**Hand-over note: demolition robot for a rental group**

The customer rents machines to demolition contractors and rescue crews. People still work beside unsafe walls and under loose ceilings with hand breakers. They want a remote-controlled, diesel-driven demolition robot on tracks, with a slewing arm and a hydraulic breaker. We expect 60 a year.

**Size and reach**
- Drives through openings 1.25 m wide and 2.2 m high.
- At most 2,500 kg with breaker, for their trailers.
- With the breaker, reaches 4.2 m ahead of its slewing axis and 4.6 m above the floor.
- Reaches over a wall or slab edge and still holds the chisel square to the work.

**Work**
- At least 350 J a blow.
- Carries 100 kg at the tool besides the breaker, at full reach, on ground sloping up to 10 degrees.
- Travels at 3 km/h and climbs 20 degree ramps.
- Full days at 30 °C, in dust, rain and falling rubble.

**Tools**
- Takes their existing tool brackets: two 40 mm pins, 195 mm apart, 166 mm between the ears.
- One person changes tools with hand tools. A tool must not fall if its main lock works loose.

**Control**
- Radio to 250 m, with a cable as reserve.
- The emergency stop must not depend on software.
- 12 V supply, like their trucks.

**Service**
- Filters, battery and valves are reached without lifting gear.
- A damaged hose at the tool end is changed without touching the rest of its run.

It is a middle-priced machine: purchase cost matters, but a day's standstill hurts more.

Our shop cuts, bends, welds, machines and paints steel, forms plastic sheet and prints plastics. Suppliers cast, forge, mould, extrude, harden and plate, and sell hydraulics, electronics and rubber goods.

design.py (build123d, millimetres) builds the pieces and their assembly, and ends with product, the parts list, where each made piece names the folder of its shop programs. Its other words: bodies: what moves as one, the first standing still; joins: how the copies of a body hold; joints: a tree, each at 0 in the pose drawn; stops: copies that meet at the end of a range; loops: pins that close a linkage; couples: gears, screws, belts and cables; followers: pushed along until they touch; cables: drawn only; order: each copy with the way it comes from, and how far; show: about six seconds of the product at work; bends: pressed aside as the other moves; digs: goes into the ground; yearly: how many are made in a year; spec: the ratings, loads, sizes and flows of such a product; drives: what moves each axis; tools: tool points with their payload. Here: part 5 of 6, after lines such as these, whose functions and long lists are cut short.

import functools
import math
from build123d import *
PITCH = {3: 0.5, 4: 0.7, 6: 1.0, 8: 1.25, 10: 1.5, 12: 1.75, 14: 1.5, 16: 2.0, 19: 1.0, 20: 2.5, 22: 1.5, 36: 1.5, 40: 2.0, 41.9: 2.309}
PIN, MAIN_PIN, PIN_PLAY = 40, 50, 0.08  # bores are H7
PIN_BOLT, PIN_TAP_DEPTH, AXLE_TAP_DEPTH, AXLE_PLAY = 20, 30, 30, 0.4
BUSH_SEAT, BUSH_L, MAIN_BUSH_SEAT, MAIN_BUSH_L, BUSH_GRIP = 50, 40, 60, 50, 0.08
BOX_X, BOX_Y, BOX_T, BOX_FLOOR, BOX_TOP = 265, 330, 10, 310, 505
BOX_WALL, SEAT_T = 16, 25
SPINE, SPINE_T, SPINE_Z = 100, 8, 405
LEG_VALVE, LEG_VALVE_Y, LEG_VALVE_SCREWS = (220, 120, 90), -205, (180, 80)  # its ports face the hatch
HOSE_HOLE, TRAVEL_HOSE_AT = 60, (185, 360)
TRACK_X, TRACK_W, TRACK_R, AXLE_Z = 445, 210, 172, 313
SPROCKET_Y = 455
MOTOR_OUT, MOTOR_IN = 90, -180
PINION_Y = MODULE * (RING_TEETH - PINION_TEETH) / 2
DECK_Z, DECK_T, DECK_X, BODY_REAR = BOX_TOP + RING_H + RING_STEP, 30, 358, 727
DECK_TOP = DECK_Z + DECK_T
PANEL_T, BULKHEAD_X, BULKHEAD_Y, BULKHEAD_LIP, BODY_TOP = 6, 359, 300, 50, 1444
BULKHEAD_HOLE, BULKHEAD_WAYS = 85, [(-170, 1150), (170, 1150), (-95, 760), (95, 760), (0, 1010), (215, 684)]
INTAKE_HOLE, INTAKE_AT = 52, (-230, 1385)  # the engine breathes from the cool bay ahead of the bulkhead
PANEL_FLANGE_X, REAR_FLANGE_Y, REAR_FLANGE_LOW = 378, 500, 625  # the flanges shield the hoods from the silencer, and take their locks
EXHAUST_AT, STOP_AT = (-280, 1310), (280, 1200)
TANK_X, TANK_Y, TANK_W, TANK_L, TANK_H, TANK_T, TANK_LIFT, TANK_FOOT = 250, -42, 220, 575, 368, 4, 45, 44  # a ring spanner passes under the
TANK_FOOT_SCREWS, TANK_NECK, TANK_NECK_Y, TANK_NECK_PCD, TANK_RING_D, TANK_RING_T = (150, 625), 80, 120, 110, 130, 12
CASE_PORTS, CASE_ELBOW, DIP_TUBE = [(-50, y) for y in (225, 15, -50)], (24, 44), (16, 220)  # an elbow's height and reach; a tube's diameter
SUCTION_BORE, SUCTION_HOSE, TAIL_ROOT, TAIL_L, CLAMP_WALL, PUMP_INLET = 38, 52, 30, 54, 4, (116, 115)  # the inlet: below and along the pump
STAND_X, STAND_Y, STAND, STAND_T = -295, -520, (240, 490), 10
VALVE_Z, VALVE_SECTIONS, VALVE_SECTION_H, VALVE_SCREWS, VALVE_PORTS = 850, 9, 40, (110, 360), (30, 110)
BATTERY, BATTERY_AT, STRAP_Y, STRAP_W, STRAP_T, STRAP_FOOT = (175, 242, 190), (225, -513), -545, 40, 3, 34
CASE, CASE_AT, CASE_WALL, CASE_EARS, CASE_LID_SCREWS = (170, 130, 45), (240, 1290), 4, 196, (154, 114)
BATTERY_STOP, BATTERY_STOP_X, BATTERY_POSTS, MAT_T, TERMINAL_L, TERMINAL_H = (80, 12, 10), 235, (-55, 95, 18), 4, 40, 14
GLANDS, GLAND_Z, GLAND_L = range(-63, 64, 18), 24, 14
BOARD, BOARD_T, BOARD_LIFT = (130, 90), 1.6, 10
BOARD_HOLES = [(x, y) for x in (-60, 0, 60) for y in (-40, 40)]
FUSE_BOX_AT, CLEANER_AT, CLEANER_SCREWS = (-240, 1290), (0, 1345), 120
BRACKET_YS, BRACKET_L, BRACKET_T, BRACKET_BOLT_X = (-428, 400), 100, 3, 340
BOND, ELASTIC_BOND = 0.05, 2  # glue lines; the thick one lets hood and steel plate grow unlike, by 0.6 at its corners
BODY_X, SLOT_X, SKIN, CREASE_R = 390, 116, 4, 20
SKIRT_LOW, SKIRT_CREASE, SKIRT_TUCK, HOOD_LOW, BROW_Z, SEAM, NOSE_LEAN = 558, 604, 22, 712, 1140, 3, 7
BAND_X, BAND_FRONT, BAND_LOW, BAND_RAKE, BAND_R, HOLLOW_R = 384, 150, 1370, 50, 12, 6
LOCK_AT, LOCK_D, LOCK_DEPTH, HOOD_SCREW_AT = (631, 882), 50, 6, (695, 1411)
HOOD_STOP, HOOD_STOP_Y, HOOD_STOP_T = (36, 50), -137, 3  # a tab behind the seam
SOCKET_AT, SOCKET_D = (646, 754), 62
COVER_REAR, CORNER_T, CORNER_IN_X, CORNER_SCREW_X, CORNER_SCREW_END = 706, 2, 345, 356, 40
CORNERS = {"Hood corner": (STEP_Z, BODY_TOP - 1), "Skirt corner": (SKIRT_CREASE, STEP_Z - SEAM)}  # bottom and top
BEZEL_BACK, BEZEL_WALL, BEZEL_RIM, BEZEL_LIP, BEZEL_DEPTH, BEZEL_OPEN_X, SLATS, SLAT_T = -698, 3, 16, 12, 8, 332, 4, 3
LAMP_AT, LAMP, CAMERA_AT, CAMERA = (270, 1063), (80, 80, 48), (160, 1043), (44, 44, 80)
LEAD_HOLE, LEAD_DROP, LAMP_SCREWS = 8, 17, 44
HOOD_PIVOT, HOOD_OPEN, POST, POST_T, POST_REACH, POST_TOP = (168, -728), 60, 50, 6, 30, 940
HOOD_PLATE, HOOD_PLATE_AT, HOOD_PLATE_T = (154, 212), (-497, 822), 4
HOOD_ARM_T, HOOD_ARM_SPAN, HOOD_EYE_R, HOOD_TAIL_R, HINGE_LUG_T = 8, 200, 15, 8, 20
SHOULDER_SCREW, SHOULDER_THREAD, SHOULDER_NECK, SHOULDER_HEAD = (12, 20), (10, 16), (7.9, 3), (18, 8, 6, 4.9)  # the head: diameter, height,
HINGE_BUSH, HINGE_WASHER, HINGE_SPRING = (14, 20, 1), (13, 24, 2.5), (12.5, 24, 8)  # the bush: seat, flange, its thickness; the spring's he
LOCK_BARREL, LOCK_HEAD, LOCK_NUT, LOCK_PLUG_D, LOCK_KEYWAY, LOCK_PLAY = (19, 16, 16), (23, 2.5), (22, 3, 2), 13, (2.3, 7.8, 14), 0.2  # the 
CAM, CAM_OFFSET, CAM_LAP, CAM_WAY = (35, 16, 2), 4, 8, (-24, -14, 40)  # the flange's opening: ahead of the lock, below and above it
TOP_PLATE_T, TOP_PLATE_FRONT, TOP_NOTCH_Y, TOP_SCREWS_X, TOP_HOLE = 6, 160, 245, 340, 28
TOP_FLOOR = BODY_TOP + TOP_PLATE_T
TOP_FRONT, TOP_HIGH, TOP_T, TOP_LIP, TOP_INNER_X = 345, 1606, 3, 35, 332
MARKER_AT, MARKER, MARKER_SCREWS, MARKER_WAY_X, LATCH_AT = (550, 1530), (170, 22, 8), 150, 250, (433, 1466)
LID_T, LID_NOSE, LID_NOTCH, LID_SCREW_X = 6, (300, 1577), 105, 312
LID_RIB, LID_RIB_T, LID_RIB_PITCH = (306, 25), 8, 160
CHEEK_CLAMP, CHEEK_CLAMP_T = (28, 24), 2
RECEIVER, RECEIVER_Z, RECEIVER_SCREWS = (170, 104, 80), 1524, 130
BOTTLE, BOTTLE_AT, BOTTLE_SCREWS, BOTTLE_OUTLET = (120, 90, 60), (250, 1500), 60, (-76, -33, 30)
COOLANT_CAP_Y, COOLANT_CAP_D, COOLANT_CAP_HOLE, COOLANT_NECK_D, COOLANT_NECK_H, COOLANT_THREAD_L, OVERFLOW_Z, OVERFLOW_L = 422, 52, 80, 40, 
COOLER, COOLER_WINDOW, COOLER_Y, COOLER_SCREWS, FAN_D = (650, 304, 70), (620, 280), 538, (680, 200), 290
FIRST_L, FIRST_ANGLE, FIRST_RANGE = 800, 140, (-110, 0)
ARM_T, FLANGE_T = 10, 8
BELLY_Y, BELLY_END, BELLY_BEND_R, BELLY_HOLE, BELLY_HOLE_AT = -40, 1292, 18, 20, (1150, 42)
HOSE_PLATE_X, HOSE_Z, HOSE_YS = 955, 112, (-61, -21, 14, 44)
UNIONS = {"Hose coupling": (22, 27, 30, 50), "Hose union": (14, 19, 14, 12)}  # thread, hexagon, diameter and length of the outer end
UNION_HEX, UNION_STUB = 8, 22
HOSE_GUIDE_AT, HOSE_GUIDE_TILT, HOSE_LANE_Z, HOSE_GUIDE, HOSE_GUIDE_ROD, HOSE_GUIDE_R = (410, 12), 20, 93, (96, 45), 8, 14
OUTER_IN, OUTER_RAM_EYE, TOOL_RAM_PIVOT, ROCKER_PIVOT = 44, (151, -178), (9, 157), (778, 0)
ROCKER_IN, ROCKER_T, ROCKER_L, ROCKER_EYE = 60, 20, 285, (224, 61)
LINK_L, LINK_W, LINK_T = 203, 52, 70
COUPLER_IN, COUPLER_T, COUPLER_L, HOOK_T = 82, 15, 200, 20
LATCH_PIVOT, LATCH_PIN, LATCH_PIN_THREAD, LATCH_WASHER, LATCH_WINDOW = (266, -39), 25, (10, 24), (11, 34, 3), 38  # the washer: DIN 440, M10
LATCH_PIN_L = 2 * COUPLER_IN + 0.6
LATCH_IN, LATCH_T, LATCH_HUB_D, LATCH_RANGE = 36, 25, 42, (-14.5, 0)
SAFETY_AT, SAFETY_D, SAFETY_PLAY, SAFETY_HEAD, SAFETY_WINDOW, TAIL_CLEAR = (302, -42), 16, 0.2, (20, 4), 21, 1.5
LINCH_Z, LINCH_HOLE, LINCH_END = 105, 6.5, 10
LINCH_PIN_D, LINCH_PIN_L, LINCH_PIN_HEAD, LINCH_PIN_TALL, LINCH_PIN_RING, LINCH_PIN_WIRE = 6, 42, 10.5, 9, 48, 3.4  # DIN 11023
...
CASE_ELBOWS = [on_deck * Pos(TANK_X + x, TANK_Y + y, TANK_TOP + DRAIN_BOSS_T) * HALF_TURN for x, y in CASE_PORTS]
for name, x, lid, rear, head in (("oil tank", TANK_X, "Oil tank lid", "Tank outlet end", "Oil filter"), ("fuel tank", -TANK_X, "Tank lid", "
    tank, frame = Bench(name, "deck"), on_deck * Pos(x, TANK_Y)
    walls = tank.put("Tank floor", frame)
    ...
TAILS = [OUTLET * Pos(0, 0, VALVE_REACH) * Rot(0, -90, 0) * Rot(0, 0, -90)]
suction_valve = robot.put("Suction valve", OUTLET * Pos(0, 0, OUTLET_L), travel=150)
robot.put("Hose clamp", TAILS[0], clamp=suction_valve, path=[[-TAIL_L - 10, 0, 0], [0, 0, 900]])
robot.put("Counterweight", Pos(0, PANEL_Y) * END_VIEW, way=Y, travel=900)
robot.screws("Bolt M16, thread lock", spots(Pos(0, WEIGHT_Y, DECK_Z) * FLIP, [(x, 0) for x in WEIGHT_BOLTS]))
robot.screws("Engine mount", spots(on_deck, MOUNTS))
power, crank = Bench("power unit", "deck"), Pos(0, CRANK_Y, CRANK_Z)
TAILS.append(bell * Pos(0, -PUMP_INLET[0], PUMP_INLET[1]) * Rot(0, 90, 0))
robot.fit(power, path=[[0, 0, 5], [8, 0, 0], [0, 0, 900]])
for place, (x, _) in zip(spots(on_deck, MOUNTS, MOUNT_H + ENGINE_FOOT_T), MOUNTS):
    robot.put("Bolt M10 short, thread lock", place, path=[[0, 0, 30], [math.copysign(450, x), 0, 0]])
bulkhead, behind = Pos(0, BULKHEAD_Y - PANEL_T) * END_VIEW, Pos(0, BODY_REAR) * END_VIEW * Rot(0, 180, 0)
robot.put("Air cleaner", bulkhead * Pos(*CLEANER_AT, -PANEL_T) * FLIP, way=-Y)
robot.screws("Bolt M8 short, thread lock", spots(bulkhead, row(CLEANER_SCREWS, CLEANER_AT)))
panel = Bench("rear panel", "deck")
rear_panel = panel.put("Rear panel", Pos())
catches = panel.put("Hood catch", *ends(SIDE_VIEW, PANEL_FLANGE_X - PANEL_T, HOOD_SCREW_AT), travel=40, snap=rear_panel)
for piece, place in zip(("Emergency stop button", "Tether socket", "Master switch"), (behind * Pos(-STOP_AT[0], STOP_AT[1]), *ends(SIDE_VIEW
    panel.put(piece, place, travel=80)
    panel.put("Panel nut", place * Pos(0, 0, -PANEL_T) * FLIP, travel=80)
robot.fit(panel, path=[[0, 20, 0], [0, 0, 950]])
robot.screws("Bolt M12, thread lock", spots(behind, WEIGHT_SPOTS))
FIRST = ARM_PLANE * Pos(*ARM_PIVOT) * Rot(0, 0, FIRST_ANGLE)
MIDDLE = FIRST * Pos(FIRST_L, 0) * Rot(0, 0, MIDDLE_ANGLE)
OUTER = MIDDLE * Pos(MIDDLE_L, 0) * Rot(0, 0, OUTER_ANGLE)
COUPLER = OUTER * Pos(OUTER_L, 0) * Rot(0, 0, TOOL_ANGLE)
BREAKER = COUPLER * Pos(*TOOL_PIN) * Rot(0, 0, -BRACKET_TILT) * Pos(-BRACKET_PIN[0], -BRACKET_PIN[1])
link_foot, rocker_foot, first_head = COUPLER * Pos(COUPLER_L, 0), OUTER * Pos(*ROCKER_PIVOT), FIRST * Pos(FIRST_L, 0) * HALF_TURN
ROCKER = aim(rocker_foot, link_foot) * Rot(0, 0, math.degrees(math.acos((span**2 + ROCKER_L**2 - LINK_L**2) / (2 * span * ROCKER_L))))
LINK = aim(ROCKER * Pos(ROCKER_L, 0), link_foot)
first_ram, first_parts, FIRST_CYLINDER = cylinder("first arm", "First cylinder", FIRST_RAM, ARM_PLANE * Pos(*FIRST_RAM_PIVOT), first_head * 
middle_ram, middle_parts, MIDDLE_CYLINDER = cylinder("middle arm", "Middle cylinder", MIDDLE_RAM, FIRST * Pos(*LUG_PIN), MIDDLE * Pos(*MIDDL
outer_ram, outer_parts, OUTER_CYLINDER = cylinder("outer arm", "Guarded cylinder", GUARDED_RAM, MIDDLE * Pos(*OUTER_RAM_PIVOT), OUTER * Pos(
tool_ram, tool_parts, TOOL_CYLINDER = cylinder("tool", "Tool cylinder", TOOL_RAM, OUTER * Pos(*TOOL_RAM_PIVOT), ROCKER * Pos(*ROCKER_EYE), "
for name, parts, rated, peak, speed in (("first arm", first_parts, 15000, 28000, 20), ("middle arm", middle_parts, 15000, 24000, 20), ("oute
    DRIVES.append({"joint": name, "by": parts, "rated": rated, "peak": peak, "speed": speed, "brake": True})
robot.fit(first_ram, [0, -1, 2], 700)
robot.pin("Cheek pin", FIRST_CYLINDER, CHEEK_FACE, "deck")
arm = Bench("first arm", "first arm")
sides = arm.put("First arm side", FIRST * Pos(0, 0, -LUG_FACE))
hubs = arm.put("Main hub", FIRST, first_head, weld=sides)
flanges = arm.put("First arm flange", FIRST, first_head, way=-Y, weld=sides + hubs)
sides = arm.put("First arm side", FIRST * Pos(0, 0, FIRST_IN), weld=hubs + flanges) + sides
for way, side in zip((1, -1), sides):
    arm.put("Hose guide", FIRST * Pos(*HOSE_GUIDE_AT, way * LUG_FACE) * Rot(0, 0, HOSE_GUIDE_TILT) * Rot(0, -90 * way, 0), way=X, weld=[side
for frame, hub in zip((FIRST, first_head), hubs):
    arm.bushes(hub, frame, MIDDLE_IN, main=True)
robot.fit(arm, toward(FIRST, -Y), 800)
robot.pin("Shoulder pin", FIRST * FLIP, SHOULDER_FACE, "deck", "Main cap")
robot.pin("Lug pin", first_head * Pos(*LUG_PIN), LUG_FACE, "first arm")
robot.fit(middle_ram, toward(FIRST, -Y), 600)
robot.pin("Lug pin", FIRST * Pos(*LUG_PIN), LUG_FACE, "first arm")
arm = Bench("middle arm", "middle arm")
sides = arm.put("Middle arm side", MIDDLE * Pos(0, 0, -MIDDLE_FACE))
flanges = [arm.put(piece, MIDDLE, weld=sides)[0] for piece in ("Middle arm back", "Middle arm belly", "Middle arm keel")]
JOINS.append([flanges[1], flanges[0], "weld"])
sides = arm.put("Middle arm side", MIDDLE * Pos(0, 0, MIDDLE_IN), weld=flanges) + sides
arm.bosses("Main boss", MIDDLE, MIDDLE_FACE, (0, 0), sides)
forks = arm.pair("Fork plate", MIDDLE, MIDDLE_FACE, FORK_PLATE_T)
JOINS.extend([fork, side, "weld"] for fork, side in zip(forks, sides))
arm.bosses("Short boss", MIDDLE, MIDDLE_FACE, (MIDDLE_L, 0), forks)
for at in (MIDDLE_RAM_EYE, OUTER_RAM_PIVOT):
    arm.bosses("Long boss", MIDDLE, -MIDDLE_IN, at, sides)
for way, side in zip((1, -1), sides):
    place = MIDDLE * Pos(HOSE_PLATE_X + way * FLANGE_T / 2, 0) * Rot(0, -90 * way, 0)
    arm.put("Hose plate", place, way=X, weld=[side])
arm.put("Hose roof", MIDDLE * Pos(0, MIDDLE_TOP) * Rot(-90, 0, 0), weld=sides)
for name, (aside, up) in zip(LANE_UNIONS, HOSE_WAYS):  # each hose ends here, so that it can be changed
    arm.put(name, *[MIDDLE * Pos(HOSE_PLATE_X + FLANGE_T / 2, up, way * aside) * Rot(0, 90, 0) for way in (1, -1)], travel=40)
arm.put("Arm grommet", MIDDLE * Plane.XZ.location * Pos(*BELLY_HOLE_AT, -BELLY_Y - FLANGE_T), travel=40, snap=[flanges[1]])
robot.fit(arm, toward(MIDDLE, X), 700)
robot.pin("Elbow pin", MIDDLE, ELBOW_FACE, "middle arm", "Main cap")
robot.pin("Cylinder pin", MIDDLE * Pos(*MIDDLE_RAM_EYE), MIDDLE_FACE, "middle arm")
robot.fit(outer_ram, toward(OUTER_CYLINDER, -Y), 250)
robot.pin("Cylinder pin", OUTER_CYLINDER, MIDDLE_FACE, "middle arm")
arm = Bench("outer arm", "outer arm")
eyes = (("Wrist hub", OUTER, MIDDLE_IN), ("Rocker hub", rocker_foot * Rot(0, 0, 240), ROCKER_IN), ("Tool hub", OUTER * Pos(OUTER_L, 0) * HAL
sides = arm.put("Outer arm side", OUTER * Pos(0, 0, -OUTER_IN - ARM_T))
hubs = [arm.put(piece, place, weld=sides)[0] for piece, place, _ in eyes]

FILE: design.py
flanges = [arm.put(piece, OUTER, weld=sides)[0] for piece in ("Outer arm back", "Outer arm belly")]
sides = arm.put("Outer arm side", OUTER * Pos(0, 0, OUTER_IN), weld=hubs + flanges) + sides
for at in (OUTER_RAM_EYE, TOOL_RAM_PIVOT):
    arm.bosses("Long boss", OUTER, OUTER_IN + ARM_T, at, sides)
for hub, (_, place, fork) in zip(hubs, eyes):
    arm.bushes(hub, place, fork)
robot.fit(arm, toward(MIDDLE, X))
robot.pin("Arm pin", OUTER, BOSS_FACE, "middle arm")
robot.pin("Cylinder pin", OUTER * Pos(*OUTER_RAM_EYE), MIDDLE_FACE, "outer arm")

for side, name in ((1, "rocker"), (-1, "twin rocker")):
    rocker = Bench(name, name)
    plate = rocker.put("Rocker", ROCKER * Pos(0, 0, side * ROCKER_IN - ROCKER_T * (side < 0)))
    rocker.put("Short boss", *[ends(ROCKER, ROCKER_IN + ROCKER_T, at)[side < 0] for at in ((0, 0), (ROCKER_L, 0))], ends(ROCKER, -ROCKER_IN, ROCKER_EYE)[side > 0], weld=plate)
    robot.fit(rocker, toward(ROCKER, Z * side))
robot.pin("Arm pin", ROCKER, BOSS_FACE, "rocker")
robot.fit(tool_ram, toward(TOOL_CYLINDER, -Y))
robot.pin("Cylinder pin", TOOL_CYLINDER, MIDDLE_FACE, "outer arm")
robot.pin("Cylinder pin", ROCKER * Pos(*ROCKER_EYE), MIDDLE_FACE, "rocker")

link, link_end = Bench("tool link", "tool link"), LINK * Pos(LINK_L, 0) * HALF_TURN
bar = link.put("Link bar", LINK * Pos(0, 0, -LINK_T / 2))
hubs = link.put("Rocker hub", LINK, weld=bar) + link.put("Tool hub", link_end, weld=bar)
link.bushes(hubs[0], LINK, ROCKER_IN)
link.bushes(hubs[1], link_end, COUPLER_IN)
robot.fit(link, toward(ARM_PLANE, X))
robot.pin("Arm pin", LINK, BOSS_FACE, "rocker")

coupler, along_screw = Bench("coupler", "tool"), lambda x: COUPLER * Pos(x, THRUST_Y) * Rot(0, -90, 0)  # z to the rear
web = coupler.put("Coupler web", along_screw(WEB_X))
hooks = coupler.pair("Coupler hook", COUPLER, COUPLER_IN - HOOK_T, HOOK_T, weld=web)
coupler.put("Coupler nose", COUPLER, way=Y, weld=hooks)
sides = coupler.pair("Coupler side", COUPLER, COUPLER_IN, COUPLER_T)
JOINS.extend([side, hook, "weld"] for side, hook in zip(sides, hooks))
for at in ((0, 0), (COUPLER_L, 0)):
    coupler.bosses("Tool boss", COUPLER, COUPLER_IN + COUPLER_T, at, sides)
latch, pivot, safety = Bench("latch", "latch"), COUPLER * Pos(*LATCH_PIVOT), COUPLER * Pos(*SAFETY_AT)
latch_hooks = latch.put("Latch hook", COUPLER * Pos(0, 0, -LATCH_IN - LATCH_T))
latch_bar = latch.put("Latch bar", along_screw(LATCH_BAR_X + LATCH_T), way=X, weld=latch_hooks)
latch_hooks = latch.put("Latch hook", COUPLER * Pos(0, 0, LATCH_IN), weld=latch.put("Latch hub", pivot, weld=latch_hooks) + latch_bar) + latch_hooks
coupler.fit(latch, toward(COUPLER, Vector(0.3, -1)), 300)
coupler.put("Latch pin", pivot, travel=220)
coupler.put("Latch washer", *ends(pivot, LATCH_PIN_L / 2), travel=30)
coupler.put("Button screw M10, thread lock", *ends(pivot, LATCH_PIN_L / 2 + LATCH_WASHER[2]), travel=50)
thrust, thrust_head, jam = Bench("thrust screw", "thrust screw"), along_screw(LATCH_BAR_X - THRUST_SCREW_L), along_screw(WEB_X - WEB_SIZE[0])
thrust_screw = thrust.put("Thrust screw", thrust_head)
thrust.put("Jam nut", jam, way=-Z, travel=THRUST_SCREW_L)
coupler.fit(thrust, toward(thrust_head), 200)
safety_pin = coupler.put("Safety pin", safety, way=-Z, travel=220, body="safety pin")
linch = safety * Pos(0, (SAFETY_D - SAFETY_PLAY) / 2, LINCH_Z) * Rot(0, 180, 0) * Rot(-90, 0, 0)
linch_pin = coupler.unit(("Linch pin", linch, "linch pin"), ("Linch ring", linch, "linch ring"), travel=LINCH_PIN_L)
robot.fit(coupler, toward(COUPLER, -Y), 300)
for place in (COUPLER, link_foot):
    robot.pin("Tool pin", place, TOOL_FACE, "tool")

# ---- Breaker ----
UPRIGHT = BREAKER * Rot(-90, 0, 0)  # z up the breaker's axis
breaker = Bench("breaker", "tool")
shoe = breaker.put("Housing shoe", UPRIGHT * Pos(0, 0, SHOE_LOW + SHOE_FLOOR))
shoe_plate = breaker.put("Shoe plate", UPRIGHT * Pos(0, 0, SHOE_LOW), way=-Z, weld=shoe)
walls = breaker.put("Housing front", BREAKER, way=X) + breaker.put("Housing back", BREAKER, way=-X, weld=shoe)
sides = breaker.put("Housing right side", BREAKER, weld=shoe + walls) + breaker.put("Housing left side", BREAKER, way=-Z, weld=shoe + walls)
breaker.put("Side lug", BREAKER * FLARE.location * Pos(0, 0, HOUSING_T), weld=sides[:1])

breaker.put("Retainer boss", BREAKER * Pos(*RETAINER_AT, HOUSING_IN + HOUSING_T), travel=40, weld=sides[:1])
breaker.put("Side lug", BREAKER * Pos(0, HOUSING_WAIST, -HOUSING_IN) * Rot(-HOUSING_FLARE, 0, 0) * Pos(0, 0, -HOUSING_T - SIDE_LUG_T), way=-Z, weld=sides[1:])
breaker.put("Housing flange", UPRIGHT * Pos(0, 0, -TOOL_FLANGE_T), weld=sides + walls)
piston_place, chisel_place = UPRIGHT * Pos(0, 0, CHISEL_TOP + CHISEL_TRAVEL), UPRIGHT * Pos(0, 0, CHISEL_TOP)
breaker.put("Bottom buffer", *[UPRIGHT * Pos(0, 0, BUFFER_TOP - BUFFER_T) * turn for turn in (Pos(), HALF_TURN)], travel=750, glue=shoe_plate)
cell = Bench("cell", "tool")
hammer = cell.unit(("Percussion cell", UPRIGHT, None), ("Percussion piston", piston_place, "hammer piston"))
cell.put("Wear frame", *[UPRIGHT * Pos(0, 0, BUFFER_TOP + CELL_FLOAT) * turn for turn in (Pos(), HALF_TURN)], way=X, travel=100)
breaker.fit(cell, toward(UPRIGHT), 800)
breaker.put("Top buffer", UPRIGHT * Pos(0, 0, -BUFFER_T), travel=60)
bracket = Bench("bracket", "tool")
plate = bracket.put("Bracket plate", UPRIGHT)
ears = bracket.pair("Bracket ear", BREAKER, EAR_IN, COUPLER_T, weld=plate)
for way, ear in zip((1, -1), ears):
    bracket.put("Bracket gusset", *[BREAKER * Pos(x + way * GUSSET_T / 2, TOOL_FLANGE_T, way * (EAR_IN + COUPLER_T)) * Rot(0, -90 * way, 0) for x in (-GUSSET_X, GUSSET_X)], way=X, weld=plate + [ear])
for at in BRACKET_PINS:
    bracket.bosses("Tool boss", BREAKER, EAR_IN + COUPLER_T, at, ears)
breaker.fit(bracket, toward(UPRIGHT))
breaker.put("Sunk screw M12, thread lock", *spots(UPRIGHT, FLANGE_SCREWS, TOOL_FLANGE_T), travel=45)
breaker.put("Grease nipple", UPRIGHT * PASTE_PLANE.location * Pos(*PASTE_AT), travel=40)
chisel = breaker.put("Chisel", chisel_place, way=-Z, body="chisel")
retainer = breaker.put("Chisel retainer", BREAKER * Pos(*RETAINER_AT, RETAINER_L / 2 + RETAINER_PLAY - HOUSING_IN), travel=200)
breaker.put("Screw plug, thread lock", BREAKER * Pos(*RETAINER_AT, HOUSING_IN + HOUSING_T + RETAINER_BOSS_T), travel=40)
robot.fit(breaker, toward(COUPLER, -Y), 200)
tool_pins = [robot.pin("Bracket pin", BREAKER * Pos(*at), BRACKET_FACE, "tool") for at in BRACKET_PINS]
# To change the tool: fold the linch pin's ring up, draw both pins, slacken the jam nut and back the screw off
UNLOCKED = {"linch ring": 170, "linch pin": LINCH_PIN_L, "safety pin": COUPLER_IN + COUPLER_T + LINCH_Z + LINCH_END, "thrust screw": 360 * THRUST_BACK / PITCH[THRUST_SCREW]}
unlocked = lambda count: dict(list(UNLOCKED.items())[:count])
joint("linch pin", "slide", "tool", "linch pin", linch, range=[0, UNLOCKED["linch pin"]], after=unlocked(1), comes_out=True, holds_by="hand")  # with its ring shut it can't move
joint("linch ring", "hinge", "linch pin", "linch ring", linch * Pos(0, 0, LINCH_PIN_TALL / 2), X, range=[0, UNLOCKED["linch ring"]], holds_by=linch_pin)
joint("safety pin", "slide", "tool", "safety pin", safety, -Z, range=[0, UNLOCKED["safety pin"]], after=unlocked(2), comes_out=True, holds_by=linch_pin[:1] + safety_pin)
joint("thrust screw", "screw", "tool", "thrust screw", thrust_head, range=[0, UNLOCKED["thrust screw"]], pitch=PITCH[THRUST_SCREW])
joint("latch", "hinge", "tool", "latch", pivot, range=list(LATCH_RANGE), after=UNLOCKED, holds_by=latch_bar + thrust_screw)
STOPS += [{"joint": "latch", "at": at, "between": [latch_hooks[0], other]} for at, other in zip(LATCH_RANGE, (web[0], tool_pins[1]))]
joint("hammer", "slide", "tool", "hammer piston", piston_place, range=[-PISTON_FOLLOW, PISTON_TRAVEL])
joint("chisel", "slide", "tool", "chisel", chisel_place, range=[0, CHISEL_TRAVEL], holds_by="load")
STOPS += [{"joint": "chisel", "at": at, "between": chisel + other} for at, other in ((0, retainer), (CHISEL_TRAVEL, hammer[:1]))]
DRIVES.append({"joint": "hammer", "by": hammer, "rated": 6700, "peak": 8000, "speed": 8800})

# ---- Valves and electrics ----
VALVES = stand * Pos(0, VALVE_Z, STAND_T)
robot.put("Valve bank", VALVES, way=Y, travel=600)
robot.screws("Bolt M10 short, thread lock", spots(VALVES * FLIP, grid(VALVE_SCREWS), STAND_T))
robot.put("Battery mat", on_deck * Pos(*BATTERY_AT), glue=deck_plate)
battery = robot.put("Battery", on_deck * Pos(*BATTERY_AT, MAT_T))
TERMINALS = [on_deck * Pos(BATTERY_AT[0] + BATTERY_POSTS[0], BATTERY_AT[1] + side * BATTERY_POSTS[1], MAT_T + BATTERY[2] + BATTERY_POSTS[2] - TERMINAL_H) for side in (1, -1)]
for piece, place in zip(("Fused terminal", "Earth terminal"), TERMINALS):
    robot.put(piece, place, travel=40, clamp=battery)
strap = on_deck * Pos(BATTERY_AT[0], STRAP_Y)
robot.put("Battery strap", strap)
robot.screws("Bolt M8 short, thread lock", spots(strap, row(STRAP_SCREWS), STRAP_T))
controller, CONTROLLER = Bench("controller", "deck"), bulkhead * Pos(*CASE_AT)
controller.put("Controller case", CONTROLLER)
controller.put("Controller board", CONTROLLER * Pos(0, 0, BOARD_LIFT), travel=80)
controller.screws("Board screw M3", spots(CONTROLLER, BOARD_HOLES, BOARD_LIFT + BOARD_T))
controller.put("Controller lid", CONTROLLER * Pos(0, 0, CASE[2]))
controller.screws("Button screw M4", spots(CONTROLLER, grid(CASE_LID_SCREWS), CASE[2] + CASE_WALL))
robot.fit(controller, [0, -1, 0])
robot.put("Fuse box", bulkhead * Pos(*FUSE_BOX_AT))
robot.screws("Button screw M6, thread lock", spots(bulkhead, row(CASE_EARS, CASE_AT) + row(CASE_EARS, FUSE_BOX_AT), CASE_WALL))

# ---- Skirts, hoods and top housing ----
SPRING_FITTED = SHOULDER_SCREW[1] - HINGE_BUSH[2] - HOOD_ARM_T - 2 * HINGE_WASHER[2]
for (hand, out), catch in zip(HANDS, catches):
    name, lock_name, side = f"{hand.lower()} hood", f"{hand.lower()} lock", lambda at, x: ends(SIDE_VIEW, x, at)[out < 0]
    hanger, lining = Bench(f"{hand.lower()} hanger", name), BODY_X - SKIN - ELASTIC_BOND
    hood_plate = hanger.put("Hood plate", side(HOOD_PLATE_AT, lining - HOOD_PLATE_T))
    hood_arms = hanger.pair("Hood arm", Pos(0, 0, HOOD_PLATE_AT[1]) * Rot(0, 90 - 90 * out, 0), HOOD_ARM_SPAN / 2 - HOOD_ARM_T, HOOD_ARM_T, travel=40, weld=hood_plate)
    bond = hanger.put("Hood bond", side(HOOD_PLATE_AT, lining), travel=40, glue=hood_plate)
    for hinge, arm in zip(HINGES[hand], hood_arms[::out]):
        hanger.put("Hinge bush", hinge * Pos(0, 0, HINGE_BUSH[2]) * FLIP, travel=20, press=[arm])
    robot.fit(hanger, [0, -1, 0])
    for hinge in HINGES[hand]:
        stack = hinge * Pos(0, 0, HINGE_BUSH[2] + HOOD_ARM_T)
        robot.put("Hinge washer", stack, travel=20)
        robot.put("Hinge spring", stack * Pos(0, 0, HINGE_WASHER[2] - (HINGE_SPRING[2] - SPRING_FITTED) / 2), travel=20)
        robot.put("Hinge washer", stack * Pos(0, 0, HINGE_WASHER[2] + SPRING_FITTED), travel=20)
        robot.put("Shoulder screw, thread lock", hinge, travel=50)
    skirt = Bench(f"{hand.lower()} skirt", "deck")
    shell = skirt.put(f"{hand} skirt", Pos())
    skirt.put("Skirt bracket", *[Pos(0, y) * (Pos() if out > 0 else HALF_TURN) for y in BRACKET_YS], way=-X, travel=100, glue=shell)
    hood_stop = skirt.put("Hood stop", side((HOOD_STOP_Y, HOOD_LOW - 2 * SEAM), BODY_X - SKIN - BOND - HOOD_STOP_T), way=-Z, travel=40, glue=shell)
    robot.fit(skirt, [out, 0, 0])
    robot.screws("Bolt M8 short, thread lock", spots(on_deck, [(out * BRACKET_BOLT_X, y) for y in BRACKET_YS], BRACKET_T))
    hood, lamps, floor = Bench(name, name), Bench(f"{hand.lower()} lamps", name), Pos(0, BEZEL_BACK - BEZEL_WALL) * END_VIEW
    bezel = lamps.put(f"{hand} bezel", Pos())
    for piece, (x, z), screws in (("Head lamp", LAMP_AT, row(LAMP_SCREWS)), ("Camera", CAMERA_AT, [(0, 0)])):
        lamps.put(piece, floor * Pos(out * x, z), way=Y, travel=150)
        lamps.cover_screws(spots(floor * Pos(out * x, z) * FLIP, screws, BEZEL_WALL))
    shell = hood.put(f"{hand} hood", Pos(), glue=bezel + bond)  # bonded to its plate in place, with spacers in the seam
    hood.fit(lamps, [-out, 0, 0])
    lock = side(LOCK_AT, BODY_X - LOCK_DEPTH)
    lock_barrel = hood.put("Lock barrel", lock, travel=40)
    hood.put("Lock nut", lock * Pos(0, 0, LOCK_NUT[2] - SKIN), way=-Z, travel=40)
    lock_plug = hood.put("Lock plug", lock, way=-Z, travel=40, body=lock_name)
    robot.fit(hood, path=[[0, -CAM_LAP - 2, 0], [out * 500, 0, 0]])
    stud = robot.put("Ball stud", side(HOOD_SCREW_AT, BAND_X - SKIN), path=[[-out * 35, 0, 0], [0, -60, 0], [0, 0, 100]], body=name)
    robot.cover_screws([side(HOOD_SCREW_AT, BAND_X)], washer="Large washer", body=name)
    joint(lock_name, "hinge", name, lock_name, lock, Z * out, range=[0, 90], holds_by=lock_plug + lock_barrel)
    joint(name, "hinge", "deck", name, HINGES[hand][0], -Z * out, range=[0, HOOD_OPEN], after={lock_name: 90}, holds_by=lock_plug + rear_panel)
    STOPS += [{"joint": name, "at": at, "between": pair} for at, pair in ((0, shell + hood_stop), (HOOD_OPEN, hood_arms[:1] + HINGE_POSTS[hand]))]
    BENDS.append([catch, *stud])
top, roof = Bench("top housing", "deck"), Pos(0, 0, TOP_FLOOR)
plate = top.put("Top plate", Pos(0, 0, BODY_TOP))
walls = top.put("Top front", Pos(), weld=plate) + top.put("Top rear", Pos(), weld=plate)
top.pair("Top side", SIDE_VIEW, TOP_SIDE_X - PANEL_T, PANEL_T, weld=plate + walls)
top.put("Top grommet", *spots(Pos(0, 0, BODY_TOP), TOP_WAYS), travel=40, snap=plate)
for wall, pair in zip(walls, (LID_SCREWS[:2], LID_SCREWS[2:])):
    top.put("Clinch nut", *[Pos(*spot, TOP_HIGH - TOP_T) * FLIP for spot in pair], travel=20, press=[wall])
front = Pos(0, TOP_FRONT) * END_VIEW
for piece, at, gap in (("Radio receiver", (0, RECEIVER_Z), RECEIVER_SCREWS), ("Coolant bottle", BOTTLE_AT, BOTTLE_SCREWS)):
    top.put(piece, front * Pos(*at))
    top.screws("Cover screw M6, locking patch", spots(front * Pos(*at) * FLIP, row(gap), TOP_T))
robot.fit(top, [0, 0, 1])
robot.screws("Button screw M6, thread lock", spots(roof, TOP_SCREWS))
robot.unit(("Cooler", roof * Pos(0, COOLER_Y), None), ("Coolant cap", roof * Pos(0, COOLANT_CAP_Y, COOLANT_NECK_H), None))
robot.screws("Button screw M6, thread lock", spots(roof, grid(COOLER_SCREWS, (0, COOLER_Y)), CASE_WALL))
lid = Bench("top lid", "deck")
grille = lid.put("Top lid", Pos())
lid.put("Lid rib", *[Pos((k - 1.5) * LID_RIB_PITCH - LID_RIB_T / 2, COOLER_Y, TOP_HIGH) * SIDE_VIEW for k in range(4)], way=-Y, travel=60, weld=grille)
robot.fit(lid, [0, 0, 1])
robot.screws("Button screw M6 long, locking patch", spots(Pos(0, 0, TOP_HIGH + LID_T), LID_SCREWS))
for hand, out in HANDS:
    side = lambda at, x: ends(SIDE_VIEW, x, at)[out < 0]
    robot.put(f"{hand} top cheek", Pos(), way=X * out)
    marker = side(MARKER_AT, TOP_SIDE_X + SKIN)
    robot.put("Marker lamp", marker)
    robot.screws("Button screw M6 long, locking patch", spots(marker, row(MARKER_SCREWS), 4))
    robot.put("Cheek clamp", side(LATCH_AT, TOP_SIDE_X + SKIN), travel=60)
    robot.screws("Cover screw M6, locking patch", [side(LATCH_AT, TOP_SIDE_X + SKIN + CHEEK_CLAMP_T)])
for piece, span in CORNERS.items():
    robot.put(piece, *[Pos(0, 0, sum(span) / 2) * Rot(0, turn, 0) for turn in (0, 180)], way=Y, travel=100)
robot.screws("Button screw M6, thread lock", spots(behind, CORNER_SPOTS, CORNER_T))


# ======== Hoses and cables; those under the covers are ========
# The arm's hoses draw on a loop at the shoulder, slide in the first arm's guides and end at the hose plates. Their crimped ends, the ties,
# the conduit of the arm's leads, and the sealed plugs at lamps, cameras and sensors are left out

HOSE, THIN_HOSE, LEG_HOSE, MAIN_HOSE, WATER_HOSE, AIR_HOSE, FUEL_HOSE, PILOT_HOSE = 21, 14, 12, 25, 28, 45, 10, 10
BATTERY_CABLE, CABLE, LEAD = 12, 8, 6
SECTIONS = ("left track", "right track", "hammer", "auxiliary", "middle arm", "outer arm", "tool", "first arm", "slew")  # of the valve bank, from below
# The arm's hoses are compact ones, SAE 100R16, for 240 bar and more: DN12 may bend to a radius of 90, DN8 to 57, DN6 to 51.
# They cut the elbow's corner in wide loops, between its pin and the cylinder's and far from the bulkhead; what the opening elbow
# draws through the guides, the shoulder gives as the first arm goes forward. The loops' radii, and their middle on the middle arm
ELBOW_LOOPS, LOOP_CENTRE, LOOP_Z = (148, 170, 188, 203), (225, -174), 98
GUIDE_LANES, PLATE_LANES = (-26, -3, 16, 31), [(y, z) for z, y in HOSE_WAYS]
# At the shoulder the right lanes rise beside the pivot, in bows that go with the first arm; the left ones cross ahead of it in a U
RIGHT_LANES = [
    ((50, -95, 100), (-103, -418, 1119, -10, 100, 32)),
    ((100, -43, 52), (-75, -409, 1057, 9, 100, 54)),
    ((100, -5, 2), (-77, -452, 983, 24, 37, 100)),
    ((45, -10, 100),),
]
LEFT_LANES = [
    ((15, -17, -100), (-31, -625, 635), (113, -687, 764, 20, -6, 100)),
    ((10, -45, -95), (-43, -628, 662), (111, -663, 765, 33, 0, 95)),
    ((25, -45, -90), (-44, -622, 678), (126, -604, 777, 15, 20, 100)),
    ((25, -45, -90), (-35, -660, 692), (120, -588, 787, 22, 25, 95)),
]
# The middle cylinder's two hoses: how each leaves its port, and its way on the cylinder, which swings away from the rear port
RAM_LANES = [((105, -15, 12), (240, 60, -32, 78, 30, 30)), ((100, -46, 37), (90, 104, -72, 100, 23, 7), (200, 60, -32, 86, -44, 100))]
# The two loops on each side of the arm, ahead of the slew axis, up and aside: on the middle arm, on the outer arm, at the tool
TOOL_LOOPS = [
    ([(927, 1716, 121)], [(1118, 1862, 134), (1311, 1968, 132), (1522, 1988, 132), (1737, 1917, 136)], [(2014, 1545, 132)]),
    ([(925, 1748, 121)], [(1118, 1890, 134), (1311, 1998, 132), (1535, 2014, 132), (1766, 1935, 136)], [(2058, 1545, 132)]),
]
CABLES = []


def hose(d, *stretches, finish="black rubber"):
    """Each stretch is a body, a frame, and points in that frame; three more numbers give a point's heading."""
    way = [(body, frame, (frame * Pos(*at[:3])).position, at[3:]) for body, frame, *points in stretches for at in points]
    runs = [(b[2] - a[2]).normalized() for a, b in zip(way, way[1:])]
    through = [[body, point(Pos(spot), 0, 0, 0), toward(frame, Vector(*heading)) if heading else toward(Pos(), before + after)] for (body, frame, spot, heading), before, after in zip(way, runs[:1] + runs, runs + runs[-1:])]
    CABLES.append({"d": d, "finish": finish, "through": through})


def wire(d, *stretches, colour="black"):
    hose(d, *stretches, finish=f"{colour} plastic")


def above(*points):
    return "deck", Pos(), *points


def below(*points):
    return "chassis", Pos(), *points


def port(section, side):
    """A work port of the valve bank; side -1 is the front one."""
    return point(VALVES, side * VALVE_PORTS[0], (SECTIONS.index(section) - (VALVE_SECTIONS - 1) / 2) * VALVE_SECTION_H, VALVE_PORTS[1])


def gland(k):
    """Up into the controller, to its terminal."""
    return "deck", CONTROLLER, *[(GLANDS[k], -CASE[1] / 2 + y, z) for y, z in ((-GLAND_L - 12, GLAND_Z), (CASE_WALL, GLAND_Z), (20, GLAND_Z - 6))]


def headed(x, y, z, angle):
    return x, y, z, *polar(1, angle)


def up_the_arm(section, side, lane):
    """From the valve bank through the guide and the elbow's loop to the hose plate."""
    leave, *slack = (LEFT_LANES if side < 0 else RIGHT_LANES)[lane]
    up, aside = PLATE_LANES[lane]
    loop = lambda *angles: [headed(*tuple(Vector(*LOOP_CENTRE) + polar(ELBOW_LOOPS[lane], angle))[:2], side * LOOP_Z, angle - 90) for angle in angles]
    guide = ("first arm", FIRST * Pos(*HOSE_GUIDE_AT), headed(0, GUIDE_LANES[lane], side * HOSE_LANE_Z, HOSE_GUIDE_TILT))
    plate = headed(HOSE_PLATE_X + FLANGE_T / 2 - UNION_STUB, up, side * aside, 0)
    return above((*port(section, side), *leave)), ("deck" if side < 0 else "first arm", Pos(), *slack), guide, ("first arm", MIDDLE, *loop(220, 190, 160)), ("middle arm", MIDDLE, *loop(130, 86), headed(600, up + 4, side * (aside + 2), -2), plate)


def from_plate(side, lane):
    """From the outer end of a lane's union."""
    start = HOSE_PLATE_X + FLANGE_T / 2 + UNION_HEX + UNIONS[LANE_UNIONS[lane]][3]
    return "middle arm", MIDDLE, *[(start + k, PLATE_LANES[lane][0], side * PLATE_LANES[lane][1]) for k in (0, 25)]


# Pump, valve bank, cooler and filter. The suction hose, 38 inside (1 m/s) with moulded bends, lies below the oil's level all the way
on_tail = lambda tail: [point(tail, 0, 0, TAIL_ROOT + k) for k in (0, TAIL_L, TAIL_L + 10)]
hose(SUCTION_HOSE, above(*on_tail(TAILS[0]), (-205, 337, 684), (-230, 338, 684), (-272, 356, 684), *on_tail(TAILS[1])[::-1]))
hose(MAIN_HOSE, above((-290, 438, 785), (-262, 375, 745), (-180, 332, 722), (-112, 305, 746), (-104, 215, 748), (-110, 90, 712), (-115, -340, 690), (-150, -425, 668), (-190, -470, 655)))
hose(PILOT_HOSE, above((-290, 457, 880), (-250, 350, 860), (-175, 316, 830), (-125, 312, 792), (-104, 285, 780), (-125, 150, 725), (-128, -340, 714), (-165, -410, 680), (-205, -445, 660)))
hose(MAIN_HOSE, above((-215, -445, 1052), (-185, -300, 1060), (-165, 60, 1130), (-168, 270, 1150), (-135, 332, 1165), (0, 338, 1185), (170, 335, 1225), (270, 400, 1330), (285, 450, TOP_FLOOR)))
hose(MAIN_HOSE, above((225, 450, TOP_FLOOR), (225, 440, 1320), (205, 380, 1195), (186, 290, 1160), (225, 190, 1140), (250, 105, 1105)))
# Case drains of the pump (12 inside: 0.05 bar at 4 L/min warm, 0.5 bar cold), the slew motor and the manifold (8 inside)
to_port = lambda k: ("deck", CASE_ELBOWS[k], *[(CASE_ELBOW[1] + x, 0, CASE_ELBOW[0]) for x in (12, 0)])
hose(HOSE, above((-205, 525, 853), (-205, 505, 930), (-165, 400, 975), (-60, 338, 1005), (-10, 297, 1030), (35, 232, 1044), (100, 186, 1047)), to_port(0))
hose(THIN_HOSE, above((25, PINION_Y - 38, 860), (60, 85, 880), (108, 25, 950), (112, -16, 1015)), to_port(1))
hose(THIN_HOSE, above((28, -10, 660), (80, -25, 665), (116, -55, 720), (120, -82, 850), (112, -90, 1010)), to_port(2))

# The legs' load signal: from their valve block through the manifold to the shuttle of the valve bank, and so to the pump
hose(PILOT_HOSE, below((-8, LEG_VALVE_Y + LEG_VALVE[1] / 2, 355), (-8, -100, 372), (-8, -60, 378)))
hose(PILOT_HOSE, above((-20, -22, 676), (-70, -62, 676), (-102, -110, 680), (-100, -345, 668), (-140, -440, 690), (-190, -490, 660)))
# Engine: water, air and fuel
hose(WATER_HOSE, above((300, 492, 1075), (335, 495, 1140), (295, 490, 1250), (135, 475, 1365), (85, 465, TOP_FLOOR)))
hose(WATER_HOSE, above((320, 530, 1020), (335, 590, 1120), (265, 615, 1290), (130, 625, 1385), (85, 628, TOP_FLOOR)))
overflow, bottle_foot = [(OVERFLOW_L + x, COOLANT_CAP_Y, TOP_FLOOR + OVERFLOW_Z) for x in (-12, 0)], [point(front * Pos(*BOTTLE_AT) * Pos(x, 0), *BOTTLE_OUTLET) for x in (0, 12)]
hose(FUEL_HOSE, above(*overflow, (62, 392, 1556), (104, 366, 1524), (122, 340, 1496), (142, 318, 1472), *bottle_foot))
hose(AIR_HOSE, above((110, 385, 1287), (110, 395, 1180), (110, 390, 1065)))
hose(AIR_HOSE, above((-160, 372, 1350), (-205, 364, 1368), *[(INTAKE_AT[0], BULKHEAD_Y + y, INTAKE_AT[1]) for y in (20, -35)]))
for k in (0, 1):
    hose(FUEL_HOSE, above((-235 + 12 * k, 112, 1060), (-195 + 8 * k, 220, 1105), (-178 + 14 * k, 300, 1122), (-140 + 14 * k, 370, 1060), (-100 + 14 * k, 412, 980) if k else (-88, 368, 960)))

for side in (-1, 1):
    lane = -115 - 12 * side  # between the right cheek and the fuel tank
    for level, start in enumerate(((-190, STAND_Y + 20 * side - 20, 645), port("left track", side), port("right track", side))):
        z = DECK_TOP + 26 + 24 * level
        hose(HOSE - 4, above(start, (lane - 35, start[1] + 55, start[2] - 10), (lane, -350, z + 8), (-116 - 11 * side, -133 - 7 * side, z), (-75 - 8 * side, -50 + 22 * side, z), (-27, -13 * (1 - side) / 2, z)))
    hose(THIN_HOSE, above(port("slew", side), (-152, -420, 985 + 10 * side), (-128, -320, 955 + 10 * side), (-127, -150, 932 + 9 * side), (-124, 10, 900 + 9 * side), (-95, PINION_Y - 45 + 18 * side, 858), (-42, PINION_Y + 18 * side, 845)))
    hose(THIN_HOSE + 1, above(port("first arm", side), (-140, -400, 940 + 10 * side, 25, 100, -25)), ("first arm barrel", FIRST_CYLINDER, (146 + 12 * side, 72, 35, 0, 0, -1)))
    leave, *way = RAM_LANES[side > 0]
    hose(THIN_HOSE + 1, above((*port("middle arm", side), *leave)), ("middle arm barrel", MIDDLE_CYLINDER, *way))
    # Under the manifold: travel motors, and the legs' valve block
    for out in (-1, 1):
        x, z = TRAVEL_HOSE_AT
        hose(HOSE - 4, below((out * 42, 42, 375 + 12 * side), (out * 140, 150, z + 12 * side + 5), (out * x, BOX_Y - 30, z + 12 * side), (out * (x + 8), BOX_Y + 55, z + 12 * side - 8), (out * (TRACK_X + MOTOR_IN), SPROCKET_Y, AXLE_Z + 14 * side + 10)))
    hose(HOSE - 4, below((side * 25, -55, 358), (side * 22, LEG_VALVE_Y + LEG_VALVE[1] / 2, 340)))
    for name, (frame, _) in LEG_FRAMES.items():
        out, way = math.copysign(1, LEG_RAMS[name].position.X), math.copysign(1, LEG_RAMS[name].position.Y)
        x, z, across = out * SPINE / 2, SPINE_Z + 8 * side, math.copysign(1, (frame.inverse() * Pos()).position.Z)
        face, across_face = LEG_VALVE_Y + LEG_VALVE[1] / 2, out * (72 - 22 * way)
        start = [(across_face, face, 338 + 12 * side), (across_face + out * 15, face + 45, 345 + 12 * side), *([(out * 165, face + 25, 385 + 8 * side), (out * 125, -245, z + 10)] if way < 0 else [(out * 105, 10, z + 15), (out * 70, 190, z)])]
        hose(LEG_HOSE, below(*start, (x, way * (BOX_Y - 15), z), (x, way * (BOX_Y + 60), z)), ("chassis", frame, (SPINE / 2 + 2, z, across * (CARRIER_FACE + 15)), (62, z + 22, across * (-4 - 8 * side)), (100, 520, -14 * side * across), (160, 606, -14 * side * across)), (f"{name} leg barrel", LEG_RAMS[name], (-8, 55, -14 * side * across), (40, 49, -14 * side * across)))
    # Along the arm: hammer lines to the breaker; the auxiliary pair, for shears or a grab, is parked on its blind ports
    for k, (section, (on_middle, on_outer, on_tool)) in enumerate(zip(("hammer", "auxiliary"), TOOL_LOOPS)):
        loop = [(body, ARM_PLANE, *[(ahead, up, side * aside) for ahead, up, aside in points]) for body, points in (("middle arm", on_middle), ("outer arm", on_outer), ("tool", on_tool))]
        x = TOOL_HOSE_XS[k]
        hose(HOSE, *up_the_arm(section, side, k))
        hose(HOSE, from_plate(side, k), *loop, ("tool", BREAKER, (x + 16, 140, side * (PORT_Z + 6)), (x, TOOL_FLANGE_T + PORT_STUB[1], side * PORT_Z)))
for k, section in ((2, "outer arm"), (3, "tool")):
    drop = 16 * (3 - k)
    for side in (-1, 1):
        hose(THIN_HOSE, *up_the_arm(section, side, k))
    hose(THIN_HOSE, from_plate(1, k)[:3], ("middle arm", MIDDLE, (1063 + 0.8 * drop, 44, 170 - 0.6 * drop, 50, drop - 8, 30)), ("outer arm barrel", OUTER_CYLINDER, (540 + drop, 70, 156 - drop / 2, 1, -5, -4), (470, 28, 60 - drop, -1, 0, 0)))
    hose(THIN_HOSE, from_plate(-1, k), ("middle arm", ARM_PLANE, (860, 1795 - drop, -112)), ("outer arm", ARM_PLANE, (1060, 1825 - drop, -135), (1334, 1830 - drop, -110)), ("tool barrel", TOOL_CYLINDER, (300, 56 + drop / 2, 75 - drop), (400, 47, 40 - drop, 1, 0, 0)))

# Supply: one 12 V rail from the 60 Ah battery and the 90 A alternator. All passes the 250 A fuse on the battery's plus post and the
# master relay of the fuse box, which the key switch in the right skirt drops; the starter (150 A, cranking) returns by the engine's earth cable.
#   Fans, 2 x 21 A: fuse 50 A, relay switched by controller output 4, on the water's and the oil's temperature; cable to the cooler.
#   Valve bank (9 proportional sections, 6 A) and leg valve block (3 A): fuse 15 A behind the stop relay.
#   Controller board, 3 A with its coils and all that hangs on its CAN plugs: fuse 5 A. Outputs: 1 lamp relay (lamps 3.4 A, fuse 5 A), 4 fan relay;
#   2 fuel solenoid (1 A) and 3 starter relay, which both take their plus from the stop relay's contact.
#   J3: CAN to the valve bank's drivers, and on to the engine's controller (fuse 30 A with the glow plugs), which governs the speed,
#   reports coolant temperature, oil pressure and oil level, and shuts the engine down if one of them leaves its range.
#   J4: CAN to the encoders of the arm's cylinders and of the slew drive, and through the slip ring to slew angle, travel encoders and leg valves.
#   J5: CAN to receiver and tether socket. Cameras: video to the receiver. J6: oil temperature and fuel level.
#   Brakes of the travel and slew drives and the cylinders' holding valves shut by springs when their section's pressure falls.
#   Stop: the button's two contacts lie in series with the receiver's two safety relays (the console's stop, or 0.5 s without signal),
#   or with the console's own two cores when it is on the tether. They hold the stop relay, with no processor in the chain;
#   without it both valve blocks centre and the fuel solenoid drops.
lug = lambda k: point(TERMINALS[k], 0, TERMINAL_L, TERMINAL_H / 2)
fuse = lambda k: above(*[(FUSE_BOX_AT[0] + 12 * k - 18, 268, z) for z in (1195, FUSE_BOX_AT[1] - 55)])
front_row = lambda k: above(*[(FUSE_BOX_AT[0] + 14 * k - 68, 250, z) for z in (1195, FUSE_BOX_AT[1] - 55)])
to_box = lambda k: [(110, 235, 840 + 16 * k), (40, 280, 925 + 16 * k), (-80, 280, 960 + 16 * k), (-185 + 16 * k, 256, 1040), *[(FUSE_BOX_AT[0] + 16 * k + 48, 252, z) for z in (1180, FUSE_BOX_AT[1] - 55)]]
wire(BATTERY_CABLE, above(lug(0), (135, -350, 792), (122, -290, 770), (122, 120, 775), *to_box(1)), colour="red")  # to the master relay
wire(BATTERY_CABLE, above(lug(1), (160, -510, 804), (128, -440, 795), (120, -300, 745), (118, 120, 738), *to_box(0)))  # to the earth bar
wire(BATTERY_CABLE, above((70, 392, 715), (92, 300, 750), (80, 268, 815), *to_box(-1)[1:]))  # from the engine's block
for k, start in enumerate(((60, 345, 838), (180, 364, 984))):  # starter and alternator
    wire(BATTERY_CABLE, above(start, (45 + 15 * k, 335, 990 + 20 * k), (5, 297, 1002 + 12 * k), (-60, 268, 1030 + 12 * k), (-165 - 16 * k, 262, 1095)), fuse(7 - k), colour="red")
wire(CABLE, above((170, 470, 1172), (135, 440, 1215), (-60, 365, 1230), (-150, 325, 1190), (-165, 290, 1175)), fuse(5))  # engine's controller, glow plugs, fuel solenoid, starter's coil
wire(LEAD, above((170, 455, 1165), (140, 435, 1200), (-60, 375, 1215), (-160, 330, 1135), (-185, 290, 1128), (-200, 160, 1140), (-200, -150, 1110), (-240, -340, 1060), (-240, -385, 1025)))  # CAN, from the valve bank
wire(BATTERY_CABLE, above((-285, 415, TOP_FLOOR), (-275, 400, 1310), (-205, 340, 1200), (-182, 300, 1172), (-200, 268, 1172)), fuse(4))  # fans
wire(LEAD, above((STOP_AT[0], BODY_REAR - 50, STOP_AT[1]), (240, 610, 1210), (0, 440, 1215), (-140, 335, 1165), (-175, 292, 1155), (-205, 265, 1165)), fuse(3))
wire(CABLE, above((-240, -385, 1010), (-250, -340, 1036), (-335, -150, 1040), (-338, 160, 1040)), fuse(2))  # valve bank's supply
wire(LEAD, above((-225, -385, 1010), (-215, -340, 1036), (-150, -100, 1030), (-140, 200, 1030), (-90, 275, 1085), (90, 275, 1088), (290, 255, 1120)), gland(7))  # valve bank's CAN
wire(CABLE, fuse(1)[:2] + fuse(1)[:1:-1], above((-230, 275, 1105), (0, 286, 1075), (150, 275, 1095)), gland(0))  # controller's supply, outputs and stop signal
wire(CABLE, above((0, -22, 695), (35, -45, 720), (52, 20, 810), (112, 110, 890), (118, 200, 960), (122, 250, 1030), (185, 265, 1115)), gland(1))  # slip ring
wire(CABLE, above((-16, 15, 700), (-50, 55, 770), (-112, 180, 870), (-124, 250, 1030), (-170, 258, 1110)), fuse(-1))  # supply through the slip ring
wire(LEAD, above((42, PINION_Y, 850), (90, 215, 900), (110, 245, 1000), (205, 255, 1110)), gland(2))  # encoders
wire(CABLE, above((0, 325, 1472), (0, 325, 1440), (50, 310, 1420), (175, 312, 1400), (182, 318, 1230), (176, 297, 1178), (215, 271, 1165)), gland(3))  # receiver
wire(CABLE, above((PANEL_FLANGE_X - 28, *SOCKET_AT), (332, 622, 790), (357, 545, 880), (352, 420, 980), (325, 340, 1060), (225, 325, 1130), (192, 297, 1135), (228, 268, 1140)), gland(4))  # tether
wire(LEAD, above((-8, 328, 1472), (-8, 325, 1440), (-50, 310, 1420), (-168, 312, 1400), (-172, 318, 1230), (-176, 297, 1178), (-230, 250, 1165)), front_row(4))  # receiver's safety relays
wire(LEAD, above((PANEL_FLANGE_X - 28, SOCKET_AT[0] - 6, SOCKET_AT[1]), (332, 612, 790), (357, 535, 880), (352, 410, 980), (315, 335, 1060), (215, 325, 1120), (178, 297, 1122), (100, 280, 1100), (-100, 280, 1100), (-240, 250, 1140)), front_row(3))  # tether's stop
wire(LEAD, above((28 - PANEL_FLANGE_X, *SOCKET_AT), (-332, 622, 800), (-335, 570, 930), (-300, 400, 1060), (-215, 325, 1130), (-192, 297, 1138), (-255, 255, 1145)), front_row(2))  # master switch
for out in (-1, 1):
    # The leads of lamp and camera pass from hood to deck close behind the hinge's axis
    on_hood = lambda x, z, *more: ("left hood" if out > 0 else "right hood", Pos(), (out * x, BEZEL_BACK - BEZEL_WALL, z - LEAD_DROP, 0, 1, 0), *more)
    from_nose = lambda z: [(out * 245, -620, z), (out * 285, -540, z + 35), (out * 300, -400, z + 85), (out * 335, 100, z + 115)]
    across = [(300, 235, 1090), (200, 272, 1062), (0, 280, 1060), (-200, 272, 1062)] if out > 0 else []
    wire(LEAD, on_hood(*LAMP_AT, (out * 244, -675, 1046, -out, 0, 0), (out * 192, -682, 1048, -out, 0, 0), (out * 166, -656, 1052, 0, 1, 0)), above(*from_nose(1075), *across, (-290, 250, 1140)), fuse(-out - 3))
    wire(LEAD, on_hood(*CAMERA_AT), above(*from_nose(1065), (out * 250, 235, 1140), (out * 195, 297, 1168), (out * 180, 320, 1230), (out * 175, 312, 1400), (out * 50, 310, 1428), (out * 5, 316, 1442), (out * 5, 316, 1472)))
    marker = [(out * x, *MARKER_AT) for x in (TOP_SIDE_X + SKIN, 345)] + [(out * 340, 450, 1505), (out * 325, 372, 1495), (out * MARKER_WAY_X, TOP_FRONT + 22, 1440), (out * 235, 335, 1290)]
    wire(LEAD, above(*marker, *[(0, 315, 1240)] * (out > 0), (-175, 322, 1205), (-172, 297, 1182), (-215, 255, 1172)), fuse(min(out, 0)))
    sender = [(out * TANK_X + 20, TANK_Y + TANK_NECK_Y + 35, 1070), (out * 230, 200, 1060)]
    wire(LEAD, above(*sender, *[(-150, 270, 1050), (0, 282, 1048), (220, 250, 1080)] * (out < 0), (285 - 9 * out, 265, 1150)), gland(5 + (out < 0)))
    wire(LEAD, below((out * 20, 25, 345), (out * 45, 60, 328), (out * 100, 140, 330), (out * (TRAVEL_HOSE_AT[0] - 18), BOX_Y - 20, TRAVEL_HOSE_AT[1]), (out * 185, 420, 315), (out * (TRACK_X + MOTOR_IN), SPROCKET_Y + 25, AXLE_Z - 25)))
    hose(THIN_HOSE, below((out * 50, 33, 355), (out * 165, 150, 350), (out * (TRAVEL_HOSE_AT[0] + 17), BOX_Y - 20, TRAVEL_HOSE_AT[1]), (out * 212, 395, 335), (out * (TRACK_X + MOTOR_IN), SPROCKET_Y - 28, AXLE_Z - 20)))  # travel motor's drain
wire(CABLE, below((0, -30, 345), (0, -70, 330), (0, LEG_VALVE_Y + LEG_VALVE[1] / 2, 325)))
# The encoders of the arm's cylinders, from one to the next
wire(LEAD, ("tool barrel", TOOL_CYLINDER, (400, 47, 2), (300, 50, 2), (200, 50, 2)), ("outer arm", OUTER, (130, 100, 0), (70, 70, 15), (0, 56, 22)), ("middle arm", MIDDLE, (1335, 35, 25), (1302, -6, 20), (1240, -48, 10), (1185, -52, 28)), ("outer arm barrel", OUTER_CYLINDER, (470, 36, 35, -1, 0, 0)))
wire(LEAD, ("outer arm barrel", OUTER_CYLINDER, (470, 12, 48, 1, 0, 0)), ("middle arm", MIDDLE, headed(BELLY_HOLE_AT[0], BELLY_Y, BELLY_HOLE_AT[1], 90), (1100, 10, 20, -1, 0, 0), (150, 15, -10), (60, 44, -16), headed(5, 62, -16, 180)), ("first arm", FIRST, headed(FIRST_L - 10, 62, -16, 180), (700, 58, -16), (640, 66, -36), (595, 78, -60), (555, 50, -71), (500, -60, -71)), ("middle arm barrel", MIDDLE_CYLINDER, (360, 25, 62), (270, 62, 25)))
wire(LEAD, ("middle arm barrel", MIDDLE_CYLINDER, (190, 62, 32, -1, 0, 2)), above((128, -500, 875, 0, 1, -1), (126, -420, 880, 0, 1, 0)), ("first arm barrel", FIRST_CYLINDER, (130, 72, -35, 0, 0, 1)))
wire(LEAD, ("first arm barrel", FIRST_CYLINDER, (90, 80, -35, -1, 1, -1), (10, 105, -52)), above((52, -110, 670), (56, -10, 700), (36, 55, 775), (58, 110, 835), (42, PINION_Y - 20, 850)))


# ======== What is made, and what is bought ========

STEEL, ALLOY, RED, GREY, DARK = "structural steel S355", "alloy steel 42CrMo4", "#e22a24 paint", "#5c5d5f paint", "#3c3d3f paint"
MADE = [
    (STEEL, GREY, ["Belly plate", "Chassis side", "Chassis end", "Ring seat", "Spine tube", "Spine haunch", "Track beam", "Side cover", "Belly hatch", "Carrier face", "Carrier back", "Carrier floor", "Carrier web", "Access plate", "Leg hub"]),
    (STEEL, GREY, ["Track outer plate", "Track inner plate", "Track roof", "Track web", "Idler guide", "Track slide", "Grease cover", "Motor rib", "Roller saddle", "Yoke arm", "Yoke back"]),
    (STEEL, DARK, ["Deck plate", "Arm cheek", "Bulkhead", "Hinge post", "Hinge lug", "Hood plate", "Hood arm", "Valve stand", "Stand gusset", "Manifold driver", "Counterweight", "Tank end", "Tank floor", "Tank lid", "Oil tank lid", "Tank tunnel", "Tank ring", "Tank outlet end", "Drain boss", "Cheek clamp", "Battery strap", "Battery stop", "Skirt bracket", "Top front", "Top side"]),
    (STEEL, GREY, ["Rear panel", "Skirt corner", "Top rear", "Barrel guard", "Rod guard"]),
    (STEEL, "#b9babc paint", ["Top lid", "Lid rib"]),
    (STEEL, RED, ["Leg right half", "Leg left half", "Leg boss", "Leg belly", "Leg cover right half", "Leg cover left half", "Foot cheek", "Foot end", "Foot sole", "Top plate", "Hood corner", "Hood stop"]),
    (STEEL, RED, ["First arm side", "First arm flange", "Middle arm side", "Fork plate", "Middle arm back", "Middle arm belly", "Middle arm keel", "Hose roof", "Hose plate", "Hose guide", "Outer arm side", "Outer arm back", "Outer arm belly"]),
    (STEEL, RED, ["Short boss", "Long boss", "Tool boss", "Main boss", "Main hub", "Wrist hub", "Tool hub", "Rocker hub", "Rocker", "Link bar", "Coupler side", "Coupler nose", "Coupler web", "Latch hub"]),
    (STEEL, RED, ["Bracket plate", "Bracket ear", "Bracket gusset", "Housing flange", "Housing right side", "Housing left side", "Housing front", "Housing back", "Housing shoe", "Shoe plate", "Side lug", "Retainer boss"]),
    (ALLOY, "polished steel", ["Lug pin", "Leg pin", "Cylinder pin", "Cheek pin", "Arm pin", "Tool pin", "Bracket pin", "Shoulder pin", "Elbow pin", "Carrier pin", "Chisel", "Chisel retainer"]),
    ("hardened shaft steel", "polished steel", ["Latch pin"]),
    ("steel C45", "chrome", ["Pin cap", "Flat cap"]),
    (ALLOY, "chrome", ["Main cap"]),  # its floor spans the wider sleeve, at 435 MPa
    ("acetal (POM)", "black plastic", ["Wear frame", "Guard glide"]),
    ("wear steel 450 HB", DARK, ["Sprocket"]),
    ("wear steel 450 HB", RED, ["Coupler hook", "Latch hook", "Latch bar"]),
    (ALLOY, "blackened steel", ["Safety pin"]),
    ("phosphor bronze", "bronze", ["Bush", "Main bush", "Thrust washer", "Main thrust washer"]),
    ("rubber NR", "black rubber", ["Foot pad", "Battery mat", "Top buffer", "Bottom buffer"]),
    ("ASA", RED, ["Left hood", "Right hood"]),
    ("ASA", GREY, ["Left skirt", "Right skirt", "Left top cheek", "Right top cheek"]),
    ("PA12", "#2a2b2d plastic", ["Left bezel", "Right bezel"]),
    ("FR4", "green", ["Controller board"]),
]
UNPAINTED_INSIDE = dict.fromkeys(("Left hood", "Right hood"), {"inside": "#5a1210 plastic"})
# Standard fasteners, class 10.9, by thread and length; those that touch ASA or polycarbonate have a patch, since thread lock cracks these
HEX_BOLTS = {"Pin bolt, thread lock": (20, 30), "Bolt M16, thread lock": (16, 60), "Thrust screw": (THRUST_SCREW, THRUST_SCREW_L), "Bolt M12 long, thread lock": (12, 50), "Bolt M12, thread lock": (12, 40), "Bolt M10 long, thread lock": (10, 40), "Bolt M10, thread lock": (10, 30), "Bolt M10 short, thread lock": (10, 25), "Bolt M8, thread lock": (8, 20), "Bolt M8 short, thread lock": (8, 16)}
BUTTON_SCREWS = {"Button screw M10 long, thread lock": (10, 35), "Button screw M10, thread lock": (10, 25), "Button screw M8 long, thread lock": (8, 25), "Button screw M8, thread lock": (8, 12), "Button screw M6 long, locking patch": (6, 16), "Button screw M6, thread lock": (6, 12), "Cover screw M6, locking patch": (6, 12), "Button screw M4": (4, 12)}
GROMMETS = {"Bulkhead grommet": (BULKHEAD_HOLE, PANEL_T), "Chassis grommet": (HOSE_HOLE, BOX_WALL), "Top grommet": (TOP_HOLE, TOP_PLATE_T), "Intake grommet": (INTAKE_HOLE, PANEL_T), "Arm grommet": (BELLY_HOLE, FLANGE_T)}
PIN_SEALS = {"Pin seal": (PIN, BUSH_SEAT), "Main seal": (MAIN_PIN, MAIN_BUSH_SEAT)}


def threads(d, points, start, end, plane=Plane.XY, male=False):
    return [{"male": male, "d": d, "pitch": PITCH[d], "from": list(plane.from_local_coords((*spot, start))), "to": list(plane.from_local_coords((*spot, end)))} for spot in points]


def bought(name, material, finish, grams, *lists):
    return {"bought": name, "material": material, "finish": finish, "grams": grams, **({"threads": sum(lists, [])} if lists else {})}


def bought_cylinder(piece, size, grams, barrel_threads=(), rod_threads=(), encoder=True):
    name = "hydraulic cylinder {bore}/{rod} x {stroke}, eyes for 40 mm pins with bronze bushes, wipers and grease nipples, 210 bar, cushioned, with load-holding valve".format(**size) + " and position encoder" * encoder
    return {f"{piece} barrel": bought(name, "steel", DARK, grams[0], *barrel_threads), f"{piece} rod": bought(name, "steel, hard chromed", "chrome", grams[1], *rod_threads)}


axle_threads = lambda length, d: [thread for way in (-1, 1) for thread in threads(d, [(0, 0)], way * length / 2, way * (length / 2 - AXLE_TAP_DEPTH))]
GUARD_THREADS = [threads(8, pad_spots(BARREL_PADS), BARREL_GUARD[1] - GUARD_T, BARREL_GUARD[1] - GUARD_T - 10, Plane.XZ)], [threads(8, pad_spots([ROD_PAD]), ROD_GUARD[1] - GUARD_T, ROD_GUARD[1] - GUARD_T - 10, Plane.XZ)]
